**Hot-plug 1,200 W power supply for rack servers**

**Who needs it**
- Data-centre staff swap failed supplies while the server runs. Two units share the load.
- The product is a slide-in mains supply with a 12 V output, a fan and a pull handle.
- 200,000 a year.

**Rating**
- 12 V, 100 A from 200–240 V mains; 900 W from 100–127 V.
- 12 V standby, at least 2 A.
- Rides through 10 ms without mains at full load.
- At most 150 W of heat.

**Fits into**
- A bay for a case 86.4 × 38.5 mm (±0.4), 190.5 mm long (±5).
- The bay's earthed roof is 1 mm above the case, and 3 mm above it over the front 33 mm. The case must make contact with this roof.
- Right bay wall: two catch windows 14 mm apart, front edges 14.2 mm behind the case front. Catch depth 2–3 mm.
- A roof boss needs a notch 5 wide and 8 deep in the case's rear top edge, 51.2 mm from the left.
- Server socket: 64-way, for a board edge 83.5 wide, 1.6 thick and 11.05 out, underside 8 mm above the case's underside.
- Mains cord: C13, with four data contacts on its earth side.

**Use**
- Swapped from the aisle without tools. Thumb force under 25 N.
- Cannot be drawn with the cord fitted.
- Handle takes a 150 N pull and reaches at most 35 mm ahead of the case.
- Under 1.1 kg.
- A lamp shows good output.

**Environment and safety**
- Air enters at the server end at 5–45 °C and leaves to the aisle.
- IEC 62368-1; 3 kV test between mains and output.
- A 12 mm finger reaches no fan blade and nothing live.

**Maker**
- A power-supply factory with its own press, moulding and board lines.
- Largest press: 315 t.
- Boards are tried on one low-voltage DC supply; mains is available only at final test.

**Design reasoning**

## What the bay leaves us

The case is fixed at 86.4 × 38.5 × 190.5 mm. The board's underside is fixed at 8 mm, so its top is at 9.6 mm. Under the cover and its insulating film 27.3 mm remain for parts. That height settles most of the inside: the main transformer is 26 mm high, and the 25 × 45 mm bulk capacitor has to lie down.

The load cases are:
- **Heat:** about 120 W estimated, inside the 150 W allowed. At 6 l/s the air warms by 120 / (1.1 × 1005 × 0.006) = 18 K.
- **Current:** 100 A out, and about 10 A at the inlet.
- **Hand:** 150 N on the handle, under 25 N on the release.

## Main choices

| Question | Options | Decision |
|---|---|---|
| Where the fan sits | At the server end the board passes through, leaving 28 mm above it | Front, ahead of the board |
| Fan size | Inside the case, 36 mm at most: at equal speed (36/40)³ = 73% of the flow | 40 × 28 mm, through a cut-out in the cover |
| Catch | Sliding bolt with coil spring, guide and a separate cord interlock | One riveted spring strip with two prongs and a thumb pad |
| Output rectifier | Insulated switches on an aluminium sink, plus separate conductors | Switches soldered to copper bars that carry both current and heat |
| Case | Full-height walls on both sides | Left wall 6 mm high beside the board; the cover's skirt closes that side |

The fan stands 2.3 mm above the cover and ends 29.6 mm behind the case front, so it fits the bay's raised roof. The low left wall is needed because the right wall carries screw ledges that overhang the board. The board therefore comes in sideways.

## A catch that the cord locks

The latch is a 15 × 1 mm strip lying inside the right wall. Its first rivet is 66 mm behind the thumb's centre. Two prongs pass through the wall, 14 mm apart and 2.2 mm proud. Their front faces are square and their rears are ramped, so the bay pushes them in on insertion.

As a cantilever with EI = 210,000 × 1.25 N·mm², the strip needs about 17 N at the pad to draw the prongs flush. The pad then moves about 6 mm. Bending stress across the first rivet hole is 17 × 66 / 2.03 = 550 MPa. Soft stainless would yield, so the strip is formed soft and then hardened.

The pad's inner face is 9.8 mm from the inlet's middle. With the inlet's play, a 16 mm thick plug leaves it at most 2.1 mm of travel, so the prongs can't be drawn flush until the cord is out.

## Moving the air

Air enters through ten 14 × 9.6 mm windows in the rear wall, passes along the heat-sink fins and leaves through the fan. The windows give 13 cm², 40% of the case's cross-section, and stop a 12 mm finger.

A wire guard covers the outlet. Its two rings leave 5.8 mm between them, and the opening inside the inner ring lies over the fan's fixed hub.

The boost sink takes 10 + 2 × 4 + 5 = 23 W on high line and an estimated 30 W on low line. It is 72 mm long, with seven fins toward the left wall and two above the devices. A sensor on it limits it to 105 °C.

## Carrying 100 A

Each rectifier leg carries 78 A rms. Its 1.5 mm copper bar enters the board by two 4.5 mm tabs: 78 / 13.5 = 5.8 A/mm². A MOSFET is soldered to each face. A return bar bridges the output capacitors, and a small finned bar cools the output's blocking switches from above. A thermal pad takes their heat to the floor from below.

## Keeping mains in

The sinks count as live. The boost sink's top is 1.1 mm below the earthed cover's label recess, so a 0.4 mm film lines the cover. Another lines the floor and right wall. The low-voltage leads have reinforced insulation, and pass the hot primary parts in one insulating sleeve.

The inlet drops onto a sill in the front face, and the cover's lip shuts it in without screws. Its earth blade is 3 mm longer than the others and makes first.

## Pieces and processes

| Pieces | Material | Process and what it asks |
|---|---|---|
| Base, cover | Galvanised steel DX51D, 0.8 mm | Progressive dies: one thickness, 0.8 mm inside radii, reliefs at fold ends |
| Latch spring | Stainless 420, 1 mm | Progressive die, then hardened: 1.5 mm inside radii |
| Top clips | Phosphor bronze, 0.1 mm | Progressive die |
| Handle, inlet body, data block | PA6-GF30 V0 | Moulded: draft, cored sections; blades and contacts moulded in |
| Thumb pad | PC-ABS V0 | Moulded, side core for the strip's slot |
| Blades; data contacts | Brass C260 | Blanked, coined and tinned; formed from strip and gilded |
| Guard | Mild steel wire, 1.2 mm | Bent, resistance-welded, nickel-plated; wires cross in two layers |
| Bus bars | Copper, 1.5 mm | Progressive die, tinned; 1.5 mm inside radii |
| Boost and bridge sinks | Aluminium 6063-T6 | Extruded, sawn, drilled; the boost sink also tapped |
| Clamp bar | Mild steel | Sawn, drilled, tapped, zinc-plated |
| Liners, fan isolators | PC V0 film and sheet | Steel-rule die |
| Boards | FR4, 1.6 mm | Etched and laminated, reflow then wave solder |

At 200,000 a year the dies suit the work. Threads in the sheet are extruded collars, 1.8 mm deep in all. Board standoffs and the earth stud are clinched into plain punched holes, so the base needs no welding.

Fan, semiconductors, magnetics, capacitors, lamp, screws, rivets and thermal pads are bought.

## Order of assembly

1. Reflow small parts and the output bar. Screw the primary devices to their sinks; solder the rectifier MOSFETs to their bars.
2. Insert the sinks, bars and heavy parts; solder, then try the board's secondary on the DC supply.
3. Clinch the base's fasteners, rivet in the latch, press on its pad, and lay in the film and thermal pad.
4. Bring the board in from the left, slide its edge out under the rear grille and screw it down. Stick a silicone pad on the transformer, for the cover to press on.
5. Fix the earth lug, solder the inlet's leads, drop in the inlet and snap in the lamp.
6. Fit fan, guard and handle.
7. Hook the clips into the cover, stick in its film, and close it with four screws on top and two in the skirt.
8. High-voltage test, burn-in and function test on mains.

## Check against the brief

The model doesn't yet have three things called for below: an inlet rated for more than 10 A, a 470 µF bulk capacitor and prongs 2.8 mm proud.

- **Bay, notch, board edge, catch position:** met; 86.4 × 38.5 × 190.5 mm case, 83.5 mm edge, prongs 2.2 mm proud. That is only 0.2 mm over the least catch depth, so the prongs need gauging.
- **Mains cord:** to be tested with C13 and data-cord gauges; the recess has three blades and four data contacts on the earth side.
- **Roof contact:** two clips stand 2 mm high and are pressed 1 mm. They push with only about 0.6 N each; contact resistance to be tested.
- **1,200 W, 900 W, standby, load sharing:** 900 W is missed on mains below 924 / 0.9 / 10 = 103 V; the rest is to be tested. At 100 V and 90% efficiency, 900 W and 24 W of standby draw 10.3 A, slightly over the inlet's 10 A. Before release the inlet and its cord must therefore be approved for 15 A, as C13 and C14 sets are in North America; approval in countries with 100 V mains has to be settled too. Chokes for 10 A would fall 3% short too, so the filter and boost chokes are 11 A types. With √0.8 = 89% of the turns, in thicker wire, the same cores carry 10 / 0.89 = 11.2 A and keep 80% of the inductance: 2.4 mH and 280 µH. The boost choke's ripple is a quarter higher for it, so its loss and the mains filter are to be tested.
- **10 ms ride-through:** missed with a low capacitor; otherwise to be tested. ½ × 390 µF × (400² − 280²) = 15.9 J, or 12.5 ms at 1,270 W. A capacitor 20% low leaves 10 ms, but in the trough of its 100 Hz ripple it holds 1,270 / (4π × 50) = 2.0 J less: (12.7 − 2.0) / 1,270 = 8.4 ms. A 470 µF type is needed, and room for it.
- **Heat and 45 °C air:** to be tested. The 6 l/s is an estimate through a crowded case. The boost sink is estimated near 94 °C on low line, 11 K below its limit.
- **Thumb force:** 17 N worked, 22 N with prongs 2.8 mm proud; to be tested.
- **Tool-free swap:** met; pad and handle only.
- **Cord interlock:** short of the catch depth with a 16 mm plug and the pad pressed; to be tested with longer prongs and plugs 16 and 19 mm thick, the pad free and pressed. The thicker one takes 19 / 2 = 9.5 mm beside the inlet's middle, and the inlet has 0.3 mm of play to each side, so the pad stands 9.8 mm off and just clears it. At 8.8 mm the plug would move the pad 0.7 mm outward, which bows the strip over the wall's front edge and can leave the prongs less than 2 mm proud, short of the catch depth. A 16 mm plug leaves the pad up to 9.8 − 8 + 0.3 = 2.1 mm of the 6 mm that release takes; pressed that far, the prongs are still about 2.2 × (1 − 2.1 / 6) = 1.4 mm proud. That is less than the 2 mm catch depth, so the prongs must be made 2.8 mm proud. That leaves 2.0 mm and raises the release force to 17 × 2.8 / 2.2 = 22 N; the test must then show that they still hold the supply in its bay.
- **Handle pull:** to be tested. The bar sees about 40 MPa. The right foot's screw is 6 mm below the bar's mid-plane, so prying can raise its 75 N share to 75 × 9.25 / 3.2 = 217 N.
- **Handle reach:** met, 30.5 mm.
- **Mass:** not shown. The estimate is about 1.0 kg, but the output capacitors and other small board parts aren't drawn; their mass has to be added and a sample weighed. Sheet of 1.2 mm would add about 150 g and miss the limit.
- **Lamp:** fitted, green and above the handle's right leg; its switching with the output is to be tested.
- **Finger access:** met; the inlet's blades are exposed only with the cord out.
- **IEC 62368-1 and 3 kV:** to be tested.
- **315 t press:** met on force. The base has under 3 m of cut edge; at 400 MPa shear strength, cutting all of it in one stroke takes 3,000 × 0.8 × 400 N = 960 kN, or 98 t. Whether the press's bed is long enough for the die is to be checked before the die is ordered.
- **Board trial on one DC supply:** planned for the secondary only; how the same supply can try the primary has to be worked out.

design.py (build123d, millimetres) builds the pieces and their assembly, and ends with product, the parts list, where each made piece names the folder of its shop programs. Its other words: bodies: what moves as one, the first standing still; joins: how the copies of a body hold; joints: a tree, each at 0 in the pose drawn; stops: copies that meet at the end of a range; cables: drawn only; order: each copy with the way it comes from, and how far; show: about six seconds of the product at work; part_of: the larger machine; in_place: wound, tied or threaded where it sits; limbs: a latch, tab or flap that bends as part of its piece; yearly: how many are made in a year; spec: the ratings, loads, sizes and flows of such a product; tools: tool points with their payload. Part 1 of 2:

FILE: design.py
"""1200 W hot-plug server power supply: mains in at the handle end, 12 V 100 A out at the card edge."""
from math import acos, atan2, degrees, hypot, sqrt

from build123d import *


# Case: x from its left side, y from the inlet face, z from its underside
W, H, NOSE, REAR = 86.4, 38.5, -5, 185.5
T = 0.8  # sheet, and inside radius of its bends
B = 2 * T  # outside radius
TOP = H - T
LEDGE_X, LEDGE_GAP = 77.5, (23.6, 46.8)
STEP_X, TAB_X, STEP_TOP, STEP_SLIT = 54, 45.6, 36.5, 1.2
COVER_SCREWS = [(81.2, 5.5), (81.2, 83), (81.2, 181.3), (49.3, -0.2)]
SIDE_SCREWS, LEFT_WALL = [(7, 12), (179, 23.5)], (11.5, 6)  # y, z in the left side; where its wall steps down, and to what height
SINK_D, SINK_H, COLLAR_H = 5.4, 0.55, 1  # countersinks and M3 collars
RECESS_AT, RECESS_SIZE, RECESS_H = (39.7, 114), (72, 98), 0.4
KEY_X, KEY_W, KEY_L = 51.2, 5, 8
GRILLE_Z, GRILLE_PITCH, GRILLE_HOLE = 12, (15.8, 11.2), (14, 9.6)
STANDOFFS = [(6.5, 31), (79.5, 31), (6.5, 179), (73.5, 179)]
STANDOFF_D, STUD_D, STUD_AT, CLINCH = 4.2, 4, (50.5, 14), 0.3  # pressed flush into plain holes from below
FILM, LABEL = 0.4, 0.1
AIR_SLIT = 2  # what the liner's rear flap leaves open under the board
PAN_SCREWS, SCREW_HOLE = {"Handle screw": 5, "Board screw": 8, "Sink screw": 8, "Clamp screw": 14}, 3.4  # M3: lengths and clearance hole
CLIPS_X, CLIP_Y, CLIP_W, CLIP_T, CLIP_H = (15.4, 33.6), 35, 4.2, 0.1, 2
CLIP_SPAN, CLIP_SLOT, CLIP_HOOK, CLIP_SET = 7, 1.3, 0.5, 0.15

# Fan (40 mm, holes on a square of 32), guard and lamp
FAN, FAN_L, FAN_PITCH, HUB_D = 40, 28, 32, 23.4
FAN_X, FAN_Z = 24.4, T + FAN / 2
ISOLATOR_T, FAN_HOLE = T, 4.4  # the isolators set the fan back, clear of the bend at the panel's foot
FAN_Y = NOSE + T + ISOLATOR_T
FAN_SCREWS = [(FAN_X + u * FAN_PITCH / 2, FAN_Z + v * FAN_PITCH / 2) for u in (-1, 1) for v in (-1, 1)]
WIRE, RINGS_R, EYE_R, NECK_R, APEX_R, APEX_U, EYE_TURN = 1.2, (15.2, 8.2), 2.7, 1.8, 4, 0.4, 280
WELD_SET = 0.04  # crossed wires sink into each other
LAMP_AT, LAMP_D = (48.3, 30.4), 6

# Inlet (IEC 60320 C14)
MID_Z, INLET_X = 19.25, 66.5
FLANGE_SIZE, FLANGE_T, BODY_SIZE, BODY_L = (24, 31), 2, (19.7, 27.6), 19
CAVITY_SIZE, CAVITY_L, CAVITY_CHAMFER, INLET_RIB_X = (16.5, 24.5), 18, 5, (-3.4, 6.6)
BLADE_W, BLADE_T, BLADE_L, EARTH_LEAD, TIP_L, TIP_T = 4, 2, 12, 3, 1.5, 1
TAIL_W, TAIL_L, TAIL_EYE, EYE_Y = 7, 6.5, 2, BODY_L + 3.5
POWER_BLADES, EARTH_BLADE = [(2, -7), (2, 7)], (-2, 0)  # line, neutral; earth
FLOOR_Y = CAVITY_L - FLANGE_T
INLET_PLAY = 0.3
BLOCK_X, BLOCK_Y, BLOCK_H, BLOCK_FOOT = 0.2 - CAVITY_SIZE[0] / 2, 2.5, 9, 1.3
CONTACT_W, CONTACT_PITCH, CROWNS_Y, CROWN_R, GROOVE_Y, GROOVE_H = 1.2, 2, (5.8, 15.2), 1.2, 3.4, 0.35
CONTACT_T, CONTACT_X, CONTACT_RUN, CONTACT_END = 0.4, BLOCK_X - 0.92, 1.35, BODY_L + 4  # where the strip lies inside the block
GRIP = 0.04  # bite of a knurl, a side

# Latch and thumb pad; the pad lies close along a fitted plug (19 thick at most), which so bars the latch
LATCH_T, LATCH_R, LATCH_H, LATCH_END, JOG_Y, TONGUE_X, TONGUE_H = 1, 1.5, 15, 68, -7.7, 78.3, 12
PRONG_Y, PRONG_L, PRONG_TIP, PRONG_OUT, WINDOW_X = 9.2, 8.4, 3.4, 2.2, 79.8
LATCH_RIVETS, FACE_RIVETS = [(48, 21.5), (63, 18.3)], [(6.8, 6.2), (6.8, 31)]
RIVET_D, RIVET_HEAD, RIVET_ROLL, RIVET_HOLES = 2.5, 3.6, 4.2, (2.6, 2.8)  # holes in the wall, and in what lies behind it
PAD_SIZE, PAD_Y = (4, 20.2, 18), JOG_Y - 0.1
SLOT_L, SLIT, LANCE_Y, LANCE_SIZE, LANCE_RISE = 14, 1, -14, (3, 3.5), 10

# Handle
HANDLE_X, HANDLE_Y, HANDLE_T, BAR_W, HANDLE_R = (1.4, 54), -35.5, 5, 8.4, 14
RIBS_X, RIB_Y, RIB, RIM, WEB = (18.9, 27.7, 36.5), -20, 1.2, 1.4, 1.6
FOOT_SCREW, FOOT_T, FOOT_Z = (49.6, 13.2), 2, 10
EAR_SCREW_Y, EAR_END, EAR_H = -11, -15, 8.4  # the base's ear in the handle's left foot

# Main board and card edge (32 places a side at 2.54)
BOARD_W, BOARD_T, BOARD_Z, BOARD_Y, EDGE_Y = 83.5, 1.6, 8, 26, REAR + 11.05
DECK = BOARD_Z + BOARD_T
CARD_AT, CARD_SIZE, CARD_LIFT = (70, 122), (26, 24), 1.5
HEADER_PITCH, HEADER_PIN, HEADER_UP = 2.54, 0.64, 3.5
CARD_PINS = "+15V PGND GATE BRN VSENSE LRET DRVA DRVB ENC FB ENE PGND"
FIN_T, FIN_PITCH, FINS, FINS_OVER, FIN_L, SINK_WEB = 1, 4.1, 7, 2, 8, 4.5
SINK_TOP, DEVICE_Z = FIN_T + (FINS - 1) * FIN_PITCH, FIN_T / 2 + 3.5 * FIN_PITCH
SINK_LIFT = 1  # clear of the high-voltage copper
BOOST_SINK_AT, BOOST_SINK_L, BOOST_HOLES, BOOST_PINS = (16, 91.5), 72, (-24, -5.5, 6, 17.5, 28), (-28, 33)
BRIDGE_SINK_AT, BRIDGE_SINK_L, BRIDGE_WEB, BRIDGE_HOLES, BRIDGE_PINS = (42, 94.5), 26, 4, (-6, 6), (-11.2, 11.2)
PIN_D, PIN_DEPTH, TAB_T, RECTIFIER_T, LUG_T = 1.6, 5, 2.7, 3.5, 1
BAR_SIZE = (6, 19, 4)
SPACERS, SPACER_D = [(10, 116), (66, 90)], 7  # under the middle of the board
TRANSFORMER_AT, TRANSFORMER_H, GAP_PAD_SIZE = (31, 143.5), 26, (25, 15, 1.5)  # the cover presses on the pad, and so holds the board down on its spacers
CAN_D, CAN_Y = 25, (-23, 22)
SLEEVE_AT, SLEEVE_Y = (53.8, 32.5), (58, 126)

# Bus bars of the 100 A output; their heights count from the board's top
BUS_T, BUS_TAB, BUS_TAB_PITCH, OVER_CANS = 1.5, 4.5, 7, 14.5
BUS_B, BUS_SLOT = 2 * BUS_T, (BUS_T + 0.4, BUS_TAB + 1.2)  # outside radius; the slot that takes a tab
RECTIFIERS = [(TRANSFORMER_AT[0] + side * 23.6, 151) for side in (-1, 1)]  # a leg each side of the transformer
MOSFET_SIZE, MOSFET_LIFT = (5, 16, 21), 3.5  # TO-247
SEAT_W, WING_H, WING_Y, WING_W = 15, 26, (8.5, 24), 12
RETURN_FEET, RETURN_W = [(12.6, 162.8), (48.3, 182.4)], 7
OUTPUT_BAR_AT, OUTPUT_BAR_SIZE, OUTPUT_FIN_W = (22, 182), (20, 3.4, 12), 7
THERMAL_PAD_AT, THERMAL_PAD_SIZE = (22.7, 177.5), (23, 11, BOARD_Z - T - 1)  # as pressed between the floor and the ORing MOSFETs, which are 1 thick
BUS_TABS = [*[(x, y + side * BUS_TAB_PITCH / 2, 0) for x, y in RECTIFIERS for side in (-1, 1)], (*RETURN_FEET[0], 0), (*RETURN_FEET[1], 90)]

# Leaded parts: the leads' diameter and their places about the part's origin, from pin 1 on
TO220 = (0.8, [(2.6, -2.54), (6, 0), (2.6, 2.54)])
LEADS = {
    "Filter choke": (1.3, [(4.5, 7.5), (-4.5, 7.5), (-4.5, -7.5), (4.5, -7.5)]),
    "Rectifier": (1.3, [(2.5, y) for y in (-7.62, -2.54, 2.54, 7.62)]),
    "Boost choke": (1.4, [(-7, -8), (-7, 8)]),
    "Boost switch": TO220,
    "Boost diode": (0.8, [(2.6, -2.54), (2.6, 2.54)]),
    "Sink sensor": (0.5, [(2.6, -1.27), (2.6, 1.27)]),
    "Bulk capacitor": (1, [(-5, -26), (5, -26)]),
    "Bridge switch": TO220,
    "Gate transformer": (0.6, [(0, y) for y in (-8.5, -6, -1.25, 1.25, 6, 8.5)]),
    "Resonant choke": (1, [(5, 0), (-5, 0)]),
    "Main transformer": (2.4, [(-7, -12.5), (7, -12.5)] + [(4.4 * (k - 3.5), 13) for k in range(8)]),
    "Rectifier MOSFET": (1.3, [(2.4, y) for y in (-5.45, 0, 5.45)]),
    "Standby transformer": (0.7, [(x, -9.5) for x in (-7.6, 0, 5, 8.5)] + [(5, 10), (8.5, 10)]),
    "Card header": (0.8, [(HEADER_PITCH * (k // 2 - 2.5), -2 - HEADER_PITCH * (k % 2)) for k in range(12)]),
    "Sink pin": (PIN_D, [(0, 0)]),
}
(AX, AY), (BX, BY) = BOOST_SINK_AT, BRIDGE_SINK_AT
MOUNTED = {  # reference: part, x, y, turn
    "L1": ("Filter choke", 46.3, 40.5, 0), "L2": ("Filter choke", 22.3, 40.5, 0),
    "D1": ("Rectifier", AX, AY + BOOST_HOLES[0], 0), "L3": ("Boost choke", 37, 68, 0),
    "Q1": ("Boost switch", AX, AY + BOOST_HOLES[1], 0), "Q2": ("Boost switch", AX, AY + BOOST_HOLES[2], 0),
    "D2": ("Boost diode", AX, AY + BOOST_HOLES[3], 0), "RT3": ("Sink sensor", AX, AY + BOOST_HOLES[4], 0),
    "C1": ("Bulk capacitor", 71.5, 93, 0),
    "Q3": ("Bridge switch", BX - BRIDGE_WEB / 2, BY + BRIDGE_HOLES[1], 180),
    "Q4": ("Bridge switch", BX - BRIDGE_WEB / 2, BY + BRIDGE_HOLES[0], 180),
    "Q5": ("Bridge switch", BX + BRIDGE_WEB / 2, BY + BRIDGE_HOLES[0], 0),
    "Q6": ("Bridge switch", BX + BRIDGE_WEB / 2, BY + BRIDGE_HOLES[1], 0),
    "T3": ("Gate transformer", BX - 13, BY, 180), "T4": ("Gate transformer", BX + 13, BY, 0),
    "L4": ("Resonant choke", 41, 122, 0), "T1": ("Main transformer", *TRANSFORMER_AT, 0),
    **{f"Q{7 + 2 * k + n}": ("Rectifier MOSFET", x + (n - 0.5) * BUS_T, y, 180 - 180 * n) for k, (x, y) in enumerate(RECTIFIERS) for n in (0, 1)},
    "T2": ("Standby transformer", 71.8, 138.5, 0), "J3": ("Card header", *CARD_AT, 0),
    **{f"H{k + 1}": ("Sink pin", AX - SINK_WEB / 2, AY + y, 0) for k, y in enumerate(BOOST_PINS)},
    **{f"H{k + 3}": ("Sink pin", BX, BY + y, 0) for k, y in enumerate(BRIDGE_PINS)},
}
LEAD_PLAY = 0.3
MAINS_PADS = [(71, 28.2), (64.5, 28.8)]  # live, neutral
PLUGS = {"fan": ((56.3, 182.1), 0, 2), "lamp": ((74.5, 153.6), 90, 2), "data": ((74.5, 160.5), 90, 1.5)}  # pin 1, turn and pitch; no plug fits another's socket

UP = (Align.CENTER, Align.CENTER, Align.MIN)
DOWN = (Align.CENTER, Align.CENTER, Align.MAX)


def outline(*corners):
    """A flat shape from corners (u, v) or (u, v, radius)."""
    with BuildSketch() as shape:
        Polygon(*[c[:2] for c in corners], align=None)
        for u, v, radius in (c for c in corners if len(c) == 3):
            fillet(shape.vertices().sort_by_distance((u, v, 0))[0], radius)
    face = shape.face()
    return face if face.normal_at().Z > 0 else -face


def plate(plane, thickness, *corners):
    return extrude(plane * outline(*corners), thickness, plane.z_dir, mode=Mode.PRIVATE)


def block(xs, ys, zs):
    return Solid.make_box(xs[1] - xs[0], ys[1] - ys[0], zs[1] - zs[0], Plane((xs[0], ys[0], zs[0])))


def bend(start, end, toward, t=T, radius=None):
    """A square bend about the line from start to end, whose inside radius is t unless given; toward points at its crown."""
    along, radius = Vector(end) - Vector(start), radius or t
    with BuildPart() as p:
        with BuildSketch(Plane(start, x_dir=toward, z_dir=along)):
            Circle(radius + t)
            Circle(radius, mode=Mode.SUBTRACT)
            Polygon((0, 0), (3 * t, -3 * t), (3 * t, 3 * t), align=None, mode=Mode.INTERSECT)
        extrude(amount=along.length)
    return p.part


def facing(at, way):
    return Location(Plane(at, z_dir=way))


def front(y):
    """The plane across the case at y, drawn in x and z, that looks forward."""
    return Plane.XZ.offset(-y)


def collar_places():
    return [*[facing((x, y, TOP - T), (0, 0, -1)) for x, y in COVER_SCREWS],
            *[facing((2 * T, y, z), (1, 0, 0)) for y, z in SIDE_SCREWS],
            facing((FOOT_SCREW[0], NOSE + T, FOOT_SCREW[1]), (0, 1, 0))]


def clinch_holes():
    return [*[(at, STANDOFF_D) for at in STANDOFFS], (STUD_AT, STUD_D)]

def make_base(clinched=True):
    right, back, nose, high = W - B, REAR - B, NOSE + B, TOP - B
    left, face = T + B, W - T - B
    low, up = MID_Z - LATCH_H / 2 - 0.6, MID_Z + LATCH_H / 2 + 0.5  # the latch's window
    sill, jamb = MID_Z - BODY_SIZE[1] / 2, INLET_X + BODY_SIZE[0] / 2 + INLET_PLAY
    turn, reveal = 0.1 - T, 2 * INLET_X - jamb
    lintel, fan_top = MID_Z + BODY_SIZE[1] / 2, FAN_Z + FAN / 2
    with BuildPart() as p:
        # floor
        add(plate(Plane.XY, T, (left, REAR), (left, nose + 1), (left + 1, nose + 1, 0.4), (left + 1, nose), (STEP_X + 0.6, nose, 0.5),
                  (STEP_X + 0.6, B + 1, 0.4), (STEP_X + 1.6, B + 1, 0.4), (STEP_X + 1.6, B), (face - 0.2, B),
                  (face - 0.2, B + 1, 0.4), (right, B + 1), (right, REAR)))
        # right wall with its two screw ledges
        add(bend((right, B + 1, B), (right, REAR, B), (1, 0, -1)))
        add(plate(Plane.YZ.offset(W - T), T, (0, B, 0.5), (REAR, B), (REAR, GRILLE_Z - 1, 0.4), (back - 1, GRILLE_Z - 1, 0.4),
                  (back - 1, GRILLE_Z, 0.4), (back, GRILLE_Z), (back, high - 1), (back - 1, high - 1, 0.4), (back - 1, high), (0, high, 0.5)))
        for start, end in (B + 0.2, LEDGE_GAP[0]), (LEDGE_GAP[1], back - 1):
            add(bend((right, start, high), (right, end, high), (1, 0, 1)))
        add(plate(Plane.XY.offset(TOP - T), T, (right, B + 0.2), (right, LEDGE_GAP[0]), (LEDGE_X, LEDGE_GAP[0], 2), (LEDGE_X, B + 0.2, 2)))
        add(plate(Plane.XY.offset(TOP - T), T, (right, LEDGE_GAP[1]), (right, REAR - 0.4, 0.5), (LEDGE_X, REAR - 0.4, 2), (LEDGE_X, LEDGE_GAP[1], 2)))
        # rear grille, folded from the right wall
        add(bend((right, back, GRILLE_Z), (right, back, high - 1), (1, 1, 0)))
        add(plate(front(REAR), T, (left, GRILLE_Z), (right, GRILLE_Z), (right, high, 0.4), (left, high, 0.4)))
        with BuildSketch(front(REAR)):
            with Locations(((left + right) / 2, (GRILLE_Z + high) / 2)), GridLocations(*GRILLE_PITCH, 5, 2):
                RectangleRounded(*GRILLE_HOLE, 1)
        extrude(amount=T, mode=Mode.SUBTRACT)
        y, z = SIDE_SCREWS[1]
        add(bend((left, back, z - 5), (left, back, z + 5), (-1, 1, 0)))
        add(plate(Plane.YZ.offset(T), T, (back, z - 5), (back, z + 5), (y - 4, z + 5, 2), (y - 4, z - 5, 2)))
        # left wall: high beside the fan, low under the board, with the handle's ear
        add(bend((left, nose + 1, B), (left, REAR, B), (-1, 0, -1)))
        add(plate(Plane.YZ.offset(T), T, (nose + 1, B), (REAR, B), (REAR, LEFT_WALL[1], 1), (*LEFT_WALL, 1), (LEFT_WALL[0], high, 1), (nose + 1, high, 1),
                  (nose + 1, MID_Z + EAR_H / 2, 0.5), (EAR_END, MID_Z + EAR_H / 2, 1), (EAR_END, MID_Z - EAR_H / 2, 1), (nose + 1, MID_Z - EAR_H / 2, 0.5)))
        # fan panel in two halves, with the return flange and the cover screw's tab
        lobe = [(11, -18.3, 1), (12.4, -17, 1), (12.4, -12.4, 3), (19.1, -12.4, 2)]
        rim = [(11, B - FAN_Z), *lobe, *[(u, -v, r) for u, v, r in lobe[::-1]], (11, FAN / 2, 0.8)]
        add(plate(front(NOSE + T), T, *[(FAN_X - u, FAN_Z + v, *r) for u, v, *r in rim], (3.5, fan_top, 1), (3.5, TOP - 0.6, 0.4),
                  (T + 0.1, TOP - 0.6, 0.5), (T + 0.1, MID_Z + 5), (2 * T + 0.3, MID_Z + 5, 0.4), (2 * T + 0.3, MID_Z - 5, 0.4), (T + 0.1, MID_Z - 5), (T + 0.1, B, 0.5)))
        add(plate(front(NOSE + T), T, *[(FAN_X + u, FAN_Z + v, *r) for u, v, *r in rim], (TAB_X - 1, fan_top, 1), (TAB_X - 1, high - 1, 0.4),
                  (TAB_X, high - 1, 0.4), (TAB_X, high), (STEP_X - B, high), (STEP_X - B, B)))
        for start, end in (left + 1, FAN_X - 11), (FAN_X + 11, TAB_X):
            add(bend((start, nose, B), (end, nose, B), (0, -1, -1)))
        add(bend((TAB_X, nose, high), (STEP_X - B, nose, high), (0, -1, 1)))
        add(plate(Plane.XY.offset(TOP - T), T, (TAB_X, nose), (STEP_X - 0.4, nose, 0.5), (STEP_X - 0.4, 3.6, 2), (TAB_X, 3.6, 2)))
        # the step runs back, and turns in behind the inlet's flange as its left jamb
        add(bend((STEP_X - B, nose, B), (STEP_X - B, nose, high), (1, -1, 0)))
        add(plate(Plane.YZ.offset(STEP_X - T), T, (nose, B), (turn, B), (turn, STEP_TOP), (nose, STEP_TOP, 0.3)))
        add(bend((STEP_X + T, turn, B), (STEP_X + T, turn, STEP_TOP), (-1, 1, 0)))
        add(plate(front(turn + B), T, (STEP_X + T, sill + 0.4), (reveal, sill + 0.4, 0.4), (reveal, STEP_TOP - 1.7, 0.4), (STEP_X + T, STEP_TOP)))
        # inlet face, open at the top, with two tabs riveted to the right wall
        add(bend((STEP_X + 1.6, B, B), (face - 0.2, B, B), (0, -1, -1)))
        add(plate(front(T), T, (STEP_X + 1.6, B), (face - 0.2, B), (face - 0.2, B + 1), (face, B + 1), (face, low), (WINDOW_X, low, 0.5), (WINDOW_X, up, 0.5),
                  (face, up), (face, lintel - 0.3), (jamb, lintel - 0.3, 0.5), (jamb, sill, 0.4), (STEP_X + 1.6, sill, 0.5)))
        for start, end, tip in (B + 1, low, low), (up, lintel - 0.3, lintel + 1.8):
            add(bend((face, B, start), (face, B, end), (1, -1, 0)))
            add(plate(Plane.YZ.offset(W - B), T, (B, start), (11, start, 1.5), (11, tip, 1.5), (B + 2, tip), (B, end)))
        # tapped collars, rivet holes, prong slots and plain holes
        with Locations(*collar_places()):
            Cylinder((3 + T) / 2, COLLAR_H, align=UP)
            Cylinder(1.5, 2 * COLLAR_H, mode=Mode.SUBTRACT)
        with Locations(*[facing((W, y, z), (1, 0, 0)) for y, z in LATCH_RIVETS + FACE_RIVETS]):
            CounterSinkHole(RIVET_HOLES[0] / 2, RIVET_HEAD / 2, T, 90)
        with Locations(*[facing((W - T, y, z), (-1, 0, 0)) for y, z in FACE_RIVETS]):
            Cylinder(RIVET_HOLES[1] / 2, T, align=UP, mode=Mode.SUBTRACT)
        with Locations(facing((T, EAR_SCREW_Y, MID_Z), (-1, 0, 0))):
            CounterSinkHole(1.5, 1.5 + SINK_H, T, 90)
        with BuildSketch(Plane.YZ.offset(W - T)):
            with Locations((PRONG_Y + PRONG_L / 2, MID_Z)), GridLocations(0, LATCH_H - 2.1, 1, 2):
                RectangleRounded(PRONG_L + 1.4, 3, 0.4)
        extrude(amount=T, mode=Mode.SUBTRACT)
        with BuildSketch(front(NOSE + T)):
            with Locations(*FAN_SCREWS):
                Circle(FAN_HOLE / 2)
            with Locations(LAMP_AT):
                Circle(LAMP_D / 2)
        extrude(amount=T, mode=Mode.SUBTRACT)
        for at, d in clinch_holes():  # punched plain; the fastener's head then drives the metal into its groove
            with Locations(at):
                add(make_clinched(d, 0, 2 * T) if clinched else make_ring_part(0, d, T), mode=Mode.SUBTRACT)
    return p.part

def make_cover():
    edge, lip, key = W - 0.2, STEP_X + STEP_SLIT + 0.2, KEY_W / 2
    cut = FAN_Y + FAN_L + 0.7
    with BuildPart() as p:
        add(plate(Plane.XY.offset(TOP), T, (B, NOSE), (3.3, NOSE, 0.4), (3.3, cut, 0.5), (TAB_X - 0.2, cut, 0.5), (TAB_X - 0.2, NOSE - 0.6, 1),
                  (STEP_X, NOSE - 0.6, 1), (STEP_X, B + 1, 0.4), (lip, B + 1, 0.4), (lip, B), (edge, B), (edge, REAR, 0.5),
                  (KEY_X + key, REAR, 1.5), (KEY_X + key, REAR - KEY_L, 1), (KEY_X - key, REAR - KEY_L, 1), (KEY_X - key, REAR, 1.5), (B, REAR)))
        # left skirt
        add(bend((B, NOSE, H - B), (B, REAR, H - B), (-1, 0, 1)))
        add(plate(Plane.YZ, T, (NOSE, H - B), (NOSE, 1.4, 1), (REAR, 1.4, 1), (REAR, H - B)))
        # lip that shuts the inlet in
        lintel = MID_Z + BODY_SIZE[1] / 2 + INLET_PLAY
        add(bend((lip, B, H - B), (W - T - 0.1, B, H - B), (0, -1, 1)))
        add(plate(front(T), T, (lip, H - B), (lip + 2.2, H - B - 2.2, 0.5), (lip + 2.2, lintel, 0.5), (W - T - 0.1, lintel, 0.8), (W - T - 0.1, H - B)))
        # label recess
        for z, mode in (TOP, Mode.ADD), (H, Mode.SUBTRACT):
            with BuildSketch(Plane.XY.offset(z)), Locations(RECESS_AT):
                RectangleRounded(*[side + 2 * RECESS_H for side in RECESS_SIZE], 1 + RECESS_H)
            extrude(amount=-RECESS_H, taper=45, mode=mode)
        with BuildSketch(Plane.XY.offset(TOP)):
            with Locations(*[(x, CLIP_Y + side * (CLIP_SPAN + CLIP_SLOT / 2)) for x in CLIPS_X for side in (-1, 1)]):
                RectangleRounded(CLIP_W + 0.8, CLIP_SLOT, 0.4)
        extrude(amount=T, mode=Mode.SUBTRACT)
        with Locations(*cover_screw_places()):
            CounterSinkHole(SINK_D / 2 - SINK_H, SINK_D / 2, T, 90)
    return p.part


def cover_screw_places():
    return [*[Pos(x, y, H) for x, y in COVER_SCREWS], *[facing((0, y, z), (-1, 0, 0)) for y, z in SIDE_SCREWS]]


def make_clip():
    """An arch that stands on the cover between two slots and spreads as it is pressed; its feet press up under the cover."""
    foot, toe = CLIP_SET - T - CLIP_T / 2, CLIP_SPAN + CLIP_SLOT + CLIP_HOOK
    leg = [(CLIP_SPAN + 0.2, CLIP_T / 2), (CLIP_SPAN + 0.6, foot), (toe + 1, foot)]
    with BuildPart() as p:
        with BuildSketch(Plane.YZ):
            with BuildLine():
                FilletPolyline(*[(-y, z) for y, z in leg[::-1]], (0, CLIP_H + CLIP_T), *leg, radius=[0.35, 0.35, 4, 0.35, 0.35])
                offset(amount=CLIP_T / 2, kind=Kind.INTERSECTION, closed=True)
            make_face()
            Rectangle(2 * toe, 10, mode=Mode.INTERSECT)
        extrude(amount=CLIP_W / 2, both=True)
    return p.part


def make_prong():
    """A square face forward; to the rear a ramp that runs on round half of the bend, and so starts inside the wall."""
    t, b, run = LATCH_T, LATCH_R + LATCH_T, (PRONG_L - PRONG_TIP) / 2
    x, z, end = W - T + LATCH_R, LATCH_H / 2 - b, PRONG_Y + PRONG_L
    with BuildPart() as p:
        add(bend((x, PRONG_Y, z), (x, end, z), (-1, 0, 1), t, LATCH_R))
        beyond = front(end - run) * outline((x, z + 1), (x + b, z + 1), (x + b, z + b + 1), (x, z + b + 1))
        add(Solid.extrude_linear_with_rotation(beyond, (x, end - run, z), (0, run, 0), -45), mode=Mode.SUBTRACT)
        add(plate(Plane.XY.offset(z + LATCH_R), t, (x, PRONG_Y), (W + PRONG_OUT, PRONG_Y, 0.5), (W + PRONG_OUT, PRONG_Y + PRONG_TIP, 0.5), (x, end - run)))
    return p.part


def make_latch():
    t, r, b, half = LATCH_T, LATCH_R, LATCH_R + LATCH_T, LATCH_H / 2
    inner = W - T - t
    corner, heel = (inner - r, JOG_Y + b), (TONGUE_X + t / 2 + r, JOG_Y - r)
    tip = PAD_Y - SLOT_L + 0.3
    edge = [(corner[1], half), (PRONG_Y - 1.3, half), (PRONG_Y - 1.3, half - b - 0.6, 0.5), (PRONG_Y, half - b - 0.6, 0.5), (PRONG_Y, half - b)]
    edge += [(2 * PRONG_Y + PRONG_L - y, *rest) for y, *rest in edge[:0:-1]] + [(LATCH_END, half, 2)]
    with BuildPart() as p:
        add(plate(Plane.YZ.offset(inner), t, *edge, *[(y, -z, *r) for y, z, *r in edge[::-1]]))
        prong = make_prong()
        add([prong, prong.mirror(Plane.XY)])
        add(bend((*corner, -half), (*corner, half), (1, -1, 0), t, r))
        add(plate(front(JOG_Y + t), t, (heel[0], -half, 0.5), (corner[0], -half), (corner[0], half), (heel[0], half, 0.5)))
        # tongue with the lance that holds the pad
        add(bend((*heel, -TONGUE_H / 2), (*heel, TONGUE_H / 2), (-1, 1, 0), t, r))
        add(plate(Plane.YZ.offset(TONGUE_X - t / 2), t, (heel[1], -TONGUE_H / 2), (heel[1], TONGUE_H / 2), (tip, TONGUE_H / 2, 1.5), (tip, -TONGUE_H / 2, 1.5)))
        width, length = LANCE_SIZE
        with Locations((TONGUE_X, LANCE_Y - length / 2)):
            Box(t, length, width, align=(Align.CENTER, Align.MIN, Align.CENTER), mode=Mode.SUBTRACT)
            Box(t, length, width - 0.02, rotation=(0, 0, LANCE_RISE), align=(Align.CENTER, Align.MIN, Align.CENTER))
        with Locations(*[facing((W - T, y, z - MID_Z), (1, 0, 0)) for y, z in LATCH_RIVETS]):
            Hole(RIVET_HOLES[1] / 2, t)
    return p.part


def make_pad():
    """Its origin is the middle of the slot's mouth."""
    thick, length, high = PAD_SIZE
    with BuildPart() as p:
        Box(thick, length, high, align=(Align.CENTER, Align.MAX, Align.CENTER))
        fillet(p.edges().group_by(Axis.Y)[0] + p.edges().filter_by(Axis.Y), 1.2)
        with BuildPart() as flare:  # the thumb's stop
            with BuildSketch(Plane.XZ), Locations((-9.2, 0)):
                Circle(13.8)
            extrude(amount=3.4)
            add(plate(Plane.XY.offset(-high), 2 * high, (1, 0), (1, -3.4), (thick / 2, -3.4), (4.7, -0.8), (4.7, 0)), mode=Mode.INTERSECT)
            Box(20, 20, high - 1, mode=Mode.INTERSECT)
        with Locations(Plane.YZ.offset(thick / 2)), Locations((-10.6, 0)), GridLocations(1.7, 1.8, 8, 8):
            Cone(0.6, 0.35, 0.4, align=UP)
        add(pad_slot(), mode=Mode.SUBTRACT)
        with BuildSketch(Plane.YZ):  # two slits free a springy tongue with the lance's window
            with Locations((LANCE_Y - PAD_Y, 0)):
                Rectangle(LANCE_SIZE[1] + 0.8, LANCE_SIZE[0] + 0.6)
            with GridLocations(0, LANCE_SIZE[0] + 5, 1, 2):
                Rectangle(SLOT_L, SLIT, align=(Align.MAX, Align.CENTER))
        extrude(amount=-thick, mode=Mode.SUBTRACT)
    return p.part


def pad_slot():
    half, high = LATCH_T / 2 + 0.05, TONGUE_H / 2 + 0.15
    return plate(Plane.XY.offset(-high), 2 * high, (-half - 0.1, 0), (-half, -SLOT_L), (half, -SLOT_L), (half + 0.1, -LATCH_R), (half + LATCH_R, 0))


def make_handle():
    """Drawn about its parting plane, z = 0."""
    (x0, x1), half = HANDLE_X, HANDLE_T / 2
    drop = FOOT_Z - MID_Z

    def loop(inset):
        a, b, tail = inset, BAR_W - inset, NOSE - 1.5 * inset
        return outline((x0 + a, -8 - 5.4 * inset), (x0 + a, HANDLE_Y + a, HANDLE_R - a), (x1 - a, HANDLE_Y + a, HANDLE_R - a), (x1 - a, tail),
                       (x1 - b, tail), (x1 - b, HANDLE_Y + b, HANDLE_R - b), (x0 + b, HANDLE_Y + b, HANDLE_R - b), (x0 + b, -8 - 5.4 * inset))

    with BuildPart() as p:
        extrude(loop(0), half, both=True, taper=4)
        fillet(p.edges().group_by(Axis.Z)[0] + p.edges().group_by(Axis.Z)[-1], 0.5)
        with BuildSketch(mode=Mode.PRIVATE) as pockets:
            add(loop(RIM))
            with Locations(*[(x, HANDLE_Y) for x in RIBS_X]):
                Rectangle(RIB, 2 * BAR_W, mode=Mode.SUBTRACT)
            with Locations((x1, RIB_Y)):
                Rectangle(2 * BAR_W, RIB, mode=Mode.SUBTRACT)
            with Locations(Pos(x0, HANDLE_Y) * Rot(Z=45), Pos(x1, HANDLE_Y) * Rot(Z=-45)):
                Rectangle(2.2 * HANDLE_R, RIB, mode=Mode.SUBTRACT)
        for z in WEB / 2, -half:
            extrude(Pos(Z=z) * pockets.sketch, half - WEB / 2, (0, 0, 1), mode=Mode.SUBTRACT)
        # left foot: two steps round the base's ear
        for xs, ys, high in ((0, 3.8), (-16.4, NOSE), 5.8), ((3, x0 + BAR_W + 0.4), (-14.4, -7.9), 3):
            extrude(outline((xs[0], ys[0]), (xs[1], ys[0]), (xs[1], ys[1]), (xs[0], ys[1])), high, both=True, taper=0.6)
        add(handle_side_core(), mode=Mode.SUBTRACT)
        # right foot between two gussets
        a, b = (FOOT_SCREW[0] + side * (3.1 + RIB) for side in (-1, 1))
        with BuildPart() as foot:
            extrude(outline((a, NOSE), (b, NOSE), (b, -16), (b - RIB, -16), (b - RIB, NOSE - FOOT_T), (a + RIB, NOSE - FOOT_T), (a + RIB, -16), (a, -16)), -drop, (0, 0, -1), taper=0.6)
            add(plate(Plane.YZ, W, (-17, 0), (-16, -half), (NOSE - FOOT_T - 1.5, drop), (-17, drop)), mode=Mode.SUBTRACT)
        with Locations(facing((FOOT_SCREW[0], NOSE, FOOT_SCREW[1] - MID_Z), (0, 1, 0))):
            Hole(SCREW_HOLE / 2, FOOT_T + 0.1)
    return p.part


def handle_side_core():
    """The ear's seat and its screw's pilot hole."""
    with BuildPart() as p:
        add(block((-1, 2 * T), (EAR_END - 0.2, NOSE), (-EAR_H / 2 - 0.1, EAR_H / 2 + 0.1)))
        with Locations(facing((2 * T, EAR_SCREW_Y, 0), (1, 0, 0))):
            Cylinder(1.05, 7.4, align=UP)
            Cone(1.5, 1.05, 0.45, align=UP)
    return p.part


def make_isolator():
    """One of two self-adhesive strips between the panel and the fan's flange."""
    with BuildPart() as p:
        with BuildSketch():
            add(outline((12.4, -19.1), (20.7, -19.1, 2.5), (20.7, 19.1, 2.5), (12.4, 19.1)))
            Circle(FAN / 2 - 0.9, mode=Mode.SUBTRACT)
            with Locations((FAN_PITCH / 2, 0)), GridLocations(0, FAN_PITCH, 1, 2):
                Circle(FAN_HOLE / 2 - 0.15, mode=Mode.SUBTRACT)
        extrude(amount=ISOLATOR_T)
    return p.part


def make_ring(radius):
    with BuildPart() as p:
        Torus(radius, WIRE / 2)
    return p.part


def leg_sizes():
    """Slope of the guard leg's straights, their length, and the turn into each eye."""
    reach = FAN_PITCH / 2
    slope = degrees(atan2(reach, reach - APEX_U))
    straight = hypot(reach, reach - APEX_U) - APEX_R * (reach - APEX_U) / reach - sqrt(EYE_R * (EYE_R + 2 * NECK_R))
    return slope, straight, degrees(acos(NECK_R / (EYE_R + NECK_R)))


def leg_path():
    """Half of a guard leg, from the apex of its V to the end of its eye."""
    slope, straight, neck = leg_sizes()
    with BuildLine() as path:
        apex = JernArc((APEX_U + APEX_R * (hypot(1, 1 - 2 * APEX_U / FAN_PITCH) - 1), 0), (0, 1), APEX_R, slope - 90)
        line = PolarLine(apex @ 1, straight, slope)
        turn = JernArc(line @ 1, line % 1, NECK_R, -neck)
        JernArc(turn @ 1, turn % 1, EYE_R, EYE_TURN)
    return path.wire()


def make_leg():
    path = leg_path()
    with BuildPart() as p:
        with BuildSketch(Plane(path @ 0, z_dir=path % 0)):
            Circle(WIRE / 2)
        sweep(path=path)
        mirror(about=Plane.XZ)
    return p.part


def inlet_outline(size, c, radius):
    w, h = size[0] / 2, size[1] / 2
    return outline((w, -h, radius), (w, h, radius), (c - w, h, 1), (-w, h - c, 1), (-w, c - h, 1), (c - w, -h, 1))


def inlet_cavity():
    return extrude(front(-FLANGE_T) * inlet_outline(CAVITY_SIZE, CAVITY_CHAMFER, 2.5), CAVITY_L, (0, 1, 0), taper=0.5, mode=Mode.PRIVATE)


def inlet_shell():
    return extrude(Plane.XZ * inlet_outline(BODY_SIZE, CAVITY_CHAMFER + 0.9, 3), BODY_L, (0, 1, 0), taper=0.5, mode=Mode.PRIVATE)


def make_inlet():
    """Its origin is the middle of the flange's back."""
    with BuildPart() as p:
        with BuildSketch(Plane.XZ):
            RectangleRounded(*FLANGE_SIZE, 1.5)
        extrude(amount=FLANGE_T)
        add(inlet_shell())
        for side in -1, 1:  # ribs behind the sill and the cover's lip
            with Locations((sum(INLET_RIB_X) / 2, T + 1.1, side * (BODY_SIZE[1] / 2 + 0.5))):
                Box(INLET_RIB_X[1] - INLET_RIB_X[0], 1.8, 2)
        add(inlet_cavity(), mode=Mode.SUBTRACT)
        mouth = p.faces().sort_by(Axis.Y)[0]
        fillet(mouth.edges(), 0.5)
        add([block_outline(), *inlet_blades()], mode=Mode.SUBTRACT)
    return p.part


def block_outline():
    """The data block is moulded into a window of the inlet's left wall; two ears key it into the floor."""
    half, foot = BLOCK_H / 2, BLOCK_X + BLOCK_FOOT
    with BuildPart(mode=Mode.PRIVATE) as p:
        add(block((-BODY_SIZE[0], BLOCK_X), (BLOCK_Y, BODY_L), (-half, half)))
        add(block((BLOCK_X, foot), (FLOOR_Y, BODY_L), (-half, half)))
        add(block((CONTACT_X, foot), (FLOOR_Y + 1, FLOOR_Y + 2), (-half - 1, half + 1)))
        add(inlet_shell(), mode=Mode.INTERSECT)
    return p.part


def contact_rows():
    return [Pos(Z=(k - 1.5) * CONTACT_PITCH) for k in range(4)]


def make_data_block():
    """Moulded round its four contacts, whose crowns rise out of a groove each."""
    with BuildPart() as p:
        add(block_outline())
        with Locations(*contact_rows()):
            add([block((BLOCK_X - GROOVE_H, BLOCK_X), (GROOVE_Y, FLOOR_Y), (-CONTACT_W / 2, CONTACT_W / 2)), make_contact()], mode=Mode.SUBTRACT)
    return p.part


def make_contact():
    """A strip formed to two round crowns, which reach the plug's side; the data cord's sprung contacts ride up on them."""
    waves = [(CONTACT_X + up, y + along) for y in CROWNS_Y for up, along in ((0, -CONTACT_RUN), (CONTACT_RUN, 0), (0, CONTACT_RUN))]
    root = 1.5 * CONTACT_T
    with BuildPart() as p:
        with BuildLine():
            FilletPolyline(*waves, (CONTACT_X, CONTACT_END), radius=[CROWN_R, root, root, CROWN_R, root])
        with BuildSketch(Plane(waves[0], x_dir=(0, 0, 1), z_dir=(1, 1, 0))):
            Rectangle(CONTACT_W, CONTACT_T)
        sweep()
    return p.part

def make_blade(length):
    """Moulded into the inlet's floor by a barb; behind it is the solder tail, with the eye that its wire is hooked through."""
    tip, half, barb = FLOOR_Y - length, BLADE_W / 2, FLOOR_Y + 0.8
    edge = [(half - 0.4, tip), (half, tip + TIP_L), (half, barb), (half + 0.7, barb), (half + 0.2, BODY_L - 0.6), (TAIL_W / 2, BODY_L), (TAIL_W / 2, BODY_L + TAIL_L, 1.5)]
    with BuildPart() as p:
        add(plate(Plane.XY.offset(-BLADE_T / 2), BLADE_T, *edge, *[(-x, *rest) for x, *rest in edge[::-1]]))
        with Locations((0, EYE_Y)):
            Hole(TAIL_EYE / 2)
        for side in -1, 1:  # coined lead-in
            add(plate(Plane.YZ.offset(-half), BLADE_W, (tip, side * TIP_T / 2), (tip + TIP_L, side * BLADE_T / 2), (tip, side * BLADE_T / 2)), mode=Mode.SUBTRACT)
    return p.part


def inlet_blades():
    return [*[Pos(x, 0, z) * make_blade(BLADE_L) for x, z in POWER_BLADES], Pos(EARTH_BLADE[0], 0, EARTH_BLADE[1]) * make_blade(BLADE_L + EARTH_LEAD)]


def make_base_liner():
    """Insulating film on the floor and the right wall, cut back under the latch; its rear flap sends the air over the board."""
    r, x, start, end, back = 2 * FILM, W - T, BOARD_Y - 1.5, REAR - 3.2, REAR - 0.2
    left, right = 2.2, x - r - 0.5
    with BuildPart() as p:
        add(plate(Plane.XY.offset(T), FILM, (left, start), (x - r, start), (x - r, end), (right, end), (right, back - r), (left, back - r)))
        add(bend((left, back - r, T + r), (right, back - r, T + r), (0, 1, -1), FILM))
        add(block((left, right), (back - FILM, back), (T + r, BOARD_Z - AIR_SLIT)))
        add(bend((x - r, start, T + r), (x - r, end, T + r), (1, 0, -1), FILM))
        add(plate(Plane.YZ.offset(x - FILM), FILM, (start, T + r), (end, T + r), (end, TOP - 2), (LATCH_END + 1, TOP - 2), (LATCH_END + 1, 11, 1), (start, 11)))
        with Locations(*[(x, y, T + FILM) for x, y in STANDOFFS]):
            Hole(STANDOFF_D / 2 + 0.5)
        with Locations(THERMAL_PAD_AT):
            Box(THERMAL_PAD_SIZE[0] + 1, THERMAL_PAD_SIZE[1] + 1, 4 * T, mode=Mode.SUBTRACT)
    return p.part


def make_cover_liner():
    """Insulating film under the cover and inside its skirt."""
    r, z, start, end = 2 * FILM, TOP - RECESS_H, BOARD_Y, REAR - 12
    with BuildPart() as p:
        add(block((T + r, LEDGE_X - 0.5), (start, end), (z - FILM, z)))
        add(bend((T + r, start, z - r), (T + r, end, z - r), (-1, 0, 1), FILM))
        add(block((T, T + FILM), (start, end), (6.5, z - r)))
    return p.part


def make_label(shape):
    with BuildPart() as p:
        extrude(shape, LABEL, (0, 0, 1))
    return p.part


LABELS = {"Rating label": RectangleRounded(61, 94, 1), "Test label": RectangleRounded(9, 59, 1), "Hub label": Circle(11),
          "Revision label": RectangleRounded(5, 3.6, 0.5), "Warning label": outline((-3.6, 0, 0.5), (3.6, 0, 0.5), (0, 6.2, 0.5))}


def on_board(reference):
    _, x, y, turn = MOUNTED[reference]
    return Pos(x, y, DECK) * Rot(Z=turn)


def mounted(part):
    return [on_board(reference) for reference, (name, *_) in MOUNTED.items() if name == part]


def make_main_board():
    """The bare board; its underside is z = 0."""
    a, b = (W - BOARD_W) / 2, (W + BOARD_W) / 2
    with BuildPart() as p:
        with BuildSketch():
            add(outline((a, BOARD_Y, 1), (b, BOARD_Y, 1), (b, EDGE_Y, 1), (a, EDGE_Y, 1)))
            with Locations(*STANDOFFS):
                Circle(SCREW_HOLE / 2, mode=Mode.SUBTRACT)
            for part, x, y, turn in MOUNTED.values():
                with Locations(Pos(x, y) * Rot(Z=turn)), Locations(*LEADS[part][1]):
                    Circle((LEADS[part][0] + LEAD_PLAY) / 2, mode=Mode.SUBTRACT)
            with Locations(*[Pos(x, y) * Rot(Z=turn) for x, y, turn in BUS_TABS]):
                SlotOverall(*BUS_SLOT[::-1], rotation=90, mode=Mode.SUBTRACT)
        extrude(amount=BOARD_T)
    return p.part


def header_pins():
    """Where the header's pins pass through the control card, in the card's frame."""
    return [(x, HEADER_UP - y - 2 - CARD_LIFT) for x, y in LEADS["Card header"][1]]


def make_control_card():
    """Boost and resonant controllers on an upright card."""
    with BuildPart() as p:
        with BuildSketch():
            Rectangle(*CARD_SIZE, align=(Align.CENTER, Align.MIN))
            with Locations(*header_pins()):
                Circle((LEADS["Card header"][0] + LEAD_PLAY) / 2, mode=Mode.SUBTRACT)
        extrude(amount=BOARD_T)
    return p.part


def boost_sink_profile():
    """Fins toward the left wall, and more over the devices."""
    fins = [(x, k * FIN_PITCH + z) for k in range(FINS) for x, z in ((0, 0), (FIN_L, 0), (FIN_L, FIN_T), (0, FIN_T))]
    return [(0, 0), *[(-SINK_WEB - x, z) for x, z in fins[1:-1]], *fins[-4 * FINS_OVER:-1][::-1]]


def bridge_sink_profile():
    pitch, neck, root, half = 3.75, 19, 21, BRIDGE_WEB / 2
    fins = [((k - 2) * pitch + x, z) for k in range(5) for x, z in ((-0.5, root), (-0.5, SINK_TOP), (0.5, SINK_TOP), (0.5, root))]
    return [(-half, 0), (-half, neck), (fins[0][0], neck), *fins[1:-1], (fins[-1][0], neck), (half, neck), (half, 0)]

def make_sink(profile, length, holes, hole_d, pins_x, pins):
    """An extrusion along y with the devices' screw holes and two solder pins' holes."""
    with BuildPart() as p:
        add(plate(front(length / 2), length, *profile))
        with Locations(*[facing((0, y, DEVICE_Z), (1, 0, 0)) for y in holes]):
            Hole(hole_d / 2)
        with Locations(*[facing((pins_x, y, 0), (0, 0, -1)) for y in pins]):
            Hole(PIN_D / 2, PIN_DEPTH)
    return p.part


def make_boost_sink():
    return make_sink(boost_sink_profile(), BOOST_SINK_L, BOOST_HOLES, 3, -SINK_WEB / 2, BOOST_PINS)


def make_bridge_sink():
    return make_sink(bridge_sink_profile(), BRIDGE_SINK_L, BRIDGE_HOLES, 3.2, 0, BRIDGE_PINS)


def bus_tab(at):
    """The corners of a solder tab on a bar's lower edge."""
    tip = -BOARD_T - 1.2
    return [(at - BUS_TAB / 2, 0), (at - BUS_TAB / 2, tip, 0.8), (at + BUS_TAB / 2, tip, 0.8), (at + BUS_TAB / 2, 0)]


def make_rectifier_sink():
    """Bus bar and heat sink of a rectifier leg, with a MOSFET's drain soldered on each face; its wing stands in the air behind them."""
    half, top, root = SEAT_W / 2, WING_H - BUS_B, BUS_B - BUS_T / 2
    start, end = WING_Y
    with BuildPart() as p:
        add(plate(Plane.YZ.offset(-BUS_T / 2), BUS_T, (-half, 0, 0.8), *bus_tab(-BUS_TAB_PITCH / 2), *bus_tab(BUS_TAB_PITCH / 2), (half, 0, 0.8),
                  (half, OVER_CANS, 1), (end, OVER_CANS, 1), (end, top), (-half, top, 1)))
        add(bend((root, start, top), (root, end, top), (-1, 0, 1), BUS_T))
        add(plate(Plane.XY.offset(WING_H - BUS_T), BUS_T, (root, start), (WING_W, start, 1), (WING_W, end, 1), (root, end)))
    return p.part


def make_return_bar():
    """Bridges the capacitors, from the far rectifier's sources to the root of the return fingers."""
    (ax, ay), (bx, by) = RETURN_FEET
    half, top = RETURN_W / 2, OVER_CANS - BUS_T
    x, y = ax + BUS_B - BUS_T / 2, by - BUS_B + BUS_T / 2
    with BuildPart() as p:
        for plane, at in (Plane.YZ.offset(ax - BUS_T / 2), ay), (front(by + BUS_T / 2), bx):
            add(plate(plane, BUS_T, (at - half, 0), *bus_tab(at), (at + half, 0), (at + half, top), (at - half, top)))
        add([bend((x, ay - half, top), (x, ay + half, top), (-1, 0, 1), BUS_T), bend((bx - half, y, top), (bx + half, y, top), (0, 1, 1), BUS_T)])
        add(plate(Plane.XY.offset(OVER_CANS), BUS_T, (x, ay - half), (x + 15, ay - half, 5), (bx + half, y - 9, 5), (bx + half, y),
                  (bx - half, y), (bx - half, y - 3, 1), (x + 8, ay + half, 2), (x, ay + half)))
    return p.part


def make_output_bar():
    """Soldered flat over the ORing MOSFETs' drains, at the root of the +12 V fingers; its two fins cool them."""
    length, width, high = OUTPUT_BAR_SIZE
    x, y = length / 2 - BUS_B, width / 2
    with BuildPart() as p:
        add(block((0, x), (-y, y), (0, BUS_T)))
        add(bend((x, -y, BUS_B), (x, y, BUS_B), (1, 0, -1), BUS_T))
        add(plate(Plane.YZ.offset(x + BUS_T), BUS_T, (-y, BUS_B), (y, BUS_B), (y, high, 1), (y - OUTPUT_FIN_W, high, 1), (y - OUTPUT_FIN_W, BUS_B + 3, 1), (-y, BUS_B + 1, 1)))
        mirror(about=Plane.YZ)
    return p.part


def make_clamp_bar():
    """A tapped bar that draws the four bridge switches onto their sink."""
    with BuildPart() as p:
        with BuildSketch():
            Rectangle(*BAR_SIZE[:2])
            with Locations(*[(0, y) for y in BRIDGE_HOLES]):
                Circle(1.5, mode=Mode.SUBTRACT)
        extrude(amount=BAR_SIZE[2])
    return p.part


# Bought parts

def make_turned(*profile):
    with BuildPart() as p:
        revolve(Plane.XZ * outline(*profile), Axis.Z)
    return p.part


def make_screw(d, length, head_d, head_h, sunk=False):
    """Cross-recessed, with a pan head, or a flat one that is cut back for thin sheet."""
    r, rim = d / 2, head_d / 2
    head = [(r, -head_h), (rim - head_h, -head_h), (rim, 0), (0, 0)] if sunk else [(r, 0), (rim, 0), (rim, head_h, 0.62 * head_h), (0, head_h)]
    with BuildPart() as p:
        add(make_turned((0, -length), (r - 0.35, -length), (r, 0.35 - length), *head))
        for turn in 0, 90:
            add(Pos(Z=0 if sunk else head_h) * Rot(Z=turn) * plate(Plane.XZ.offset(-d / 7), d / 3.5, (-0.6 * d, 0), (0.6 * d, 0), (0.15 * d, -0.5 * d), (-0.15 * d, -0.5 * d)), mode=Mode.SUBTRACT)
    return p.part


def make_ring_part(bore, outside, height):
    return make_turned((bore / 2, 0), (outside / 2, 0), (outside / 2, height), (bore / 2, height))


def make_rivet(grip):
    """Tubular and countersunk, as set."""
    r, rim, roll = RIVET_D / 2, RIVET_HEAD / 2, RIVET_ROLL / 2
    return make_turned((rim - 0.3, 0), (rim, 0), (r, r - rim), (r, -grip), (roll, -grip), (roll, -grip - 0.4), (r - 0.3, -grip - 0.4), (r - 0.3, r - rim))


def make_clinched(d, bore, length):
    """A stud or standoff with a flush head, and over it the groove that the sheet flows into; the ribs under its head are left out."""
    r, rim, neck = d / 2, d / 2 + CLINCH, d / 2 - CLINCH
    return make_turned((bore / 2, 0), (rim, 0), (rim, CLINCH), (neck, CLINCH), (neck, T - 0.1), (r, T), (r, length), (bore / 2, length))


def make_nut(d, flats, height):
    with BuildPart() as p:
        with BuildSketch():
            RegularPolygon(flats / 2, 6, major_radius=False)
            Circle(d / 2, mode=Mode.SUBTRACT)
        extrude(amount=height)
    return p.part


def make_lug():
    with BuildPart() as p:
        add(make_ring_part(4.3, 8, 0.8))
        add(block((-1.5, 1.5), (3, 9), (0, 0.8)))
        add(block((-1.5, 1.5), (5.5, 9), (0, 3)))
    return p.part


def make_lamp():
    with BuildPart() as p:
        add(make_turned((0, 0), (2.9, 0), (2.9, 1), (2.5, 1), (2.5, 8.6, 2.45), (0, 8.6)))
        with GridLocations(2.5, 0, 2, 1):
            Box(0.5, 0.5, 4, align=DOWN)
    return p.part


def make_fan_frame():
    """Its outlet face is z = 0, its inlet z = -FAN_L."""
    with BuildPart() as p:
        with BuildSketch(Plane.XY, Plane.XY.offset(3 - FAN_L)):
            RectangleRounded(FAN, FAN, 3.5)
        extrude(amount=-3)
        with BuildSketch():
            Circle(FAN / 2 - 0.05)
            with GridLocations(FAN_PITCH, FAN_PITCH, 2, 2):
                RectangleRounded(8, 8, 3.5)
        extrude(amount=-FAN_L)
        for turn in 0, 90:  # the flats where the venturi runs out
            add(Rot(Z=turn) * plate(Plane.XZ.offset(-FAN / 2), FAN, (-11, -2), (11, -2), (6, -12), (6, 7 - FAN_L), (11, 2 - FAN_L), (-11, 2 - FAN_L), (-6, 7 - FAN_L), (-6, -12)))
        Hole(FAN / 2 - 0.9)
        with GridLocations(FAN_PITCH, FAN_PITCH, 2, 2):
            Hole(1.75)
        Cylinder(HUB_D / 2, 5, align=DOWN)
        Cylinder(1.5, 20, align=DOWN)
        with PolarLocations(15.3, 4, 62), Locations((0, 0, -2)):
            Box(8.4, 1, 3, align=DOWN)
        with Locations((-FAN / 2, 8.3)):  # the leads' way out
            Box(9, 5, 2, align=DOWN, mode=Mode.SUBTRACT)
    return p.part


def make_fan_rotor():
    with BuildPart() as p:
        add(make_turned((0, -26), (HUB_D / 2 - 0.4, -26, 3), (HUB_D / 2 - 0.4, -5.5), (1.55, -5.5), (1.55, -20.1), (0, -20.1)))
        blade = Solid.extrude_linear_with_rotation(Pos(14.7, 0, -23) * Face.make_rect(7.6, 1.4), (0, 0, 0), (0, 0, 16), 66)
        with PolarLocations(0, 5):
            add(blade)
    return p.part


def make_leaded(part, *bodies, up=1.5):
    """A part for the board: its bodies on its leads."""
    d, places = LEADS[part]
    with BuildPart() as p:
        add(bodies)
        with Locations(*[(x, y, -BOARD_T - 1.2) for x, y in places]):
            Cylinder(d / 2, BOARD_T + 1.2 + up, align=UP)
    return p.part


def centred(l, w, z0, z1):
    return block((-l / 2, l / 2), (-w / 2, w / 2), (z0, z1))


def toroid(outside, bore, width, axis):
    r, half = (outside - bore) / 5, width / 2
    return facing((0, 0, outside / 2 + 0.8), axis) * make_turned((bore / 2, -half, r), (outside / 2, -half, r), (outside / 2, half, r), (bore / 2, half, r))


def make_device(part, width, thick, tab, low, high):
    """A power package; its back is x = 0, and lies on its sink with thermal grease."""
    with BuildPart() as p:
        add(block((0, tab), (-width / 2, width / 2), (low, high)))
        add(block((0, thick), (-width / 2, width / 2), (low, SINK_LIFT + DEVICE_Z - 3.4)))
        for x, y in LEADS[part][1]:
            add(block((2, x + 0.4), (y - 0.4, y + 0.4), (1, low + 0.5)))
        with Locations(facing((0, 0, SINK_LIFT + DEVICE_Z), (1, 0, 0))):
            Hole(1.6)
    return make_leaded(part, p.part)
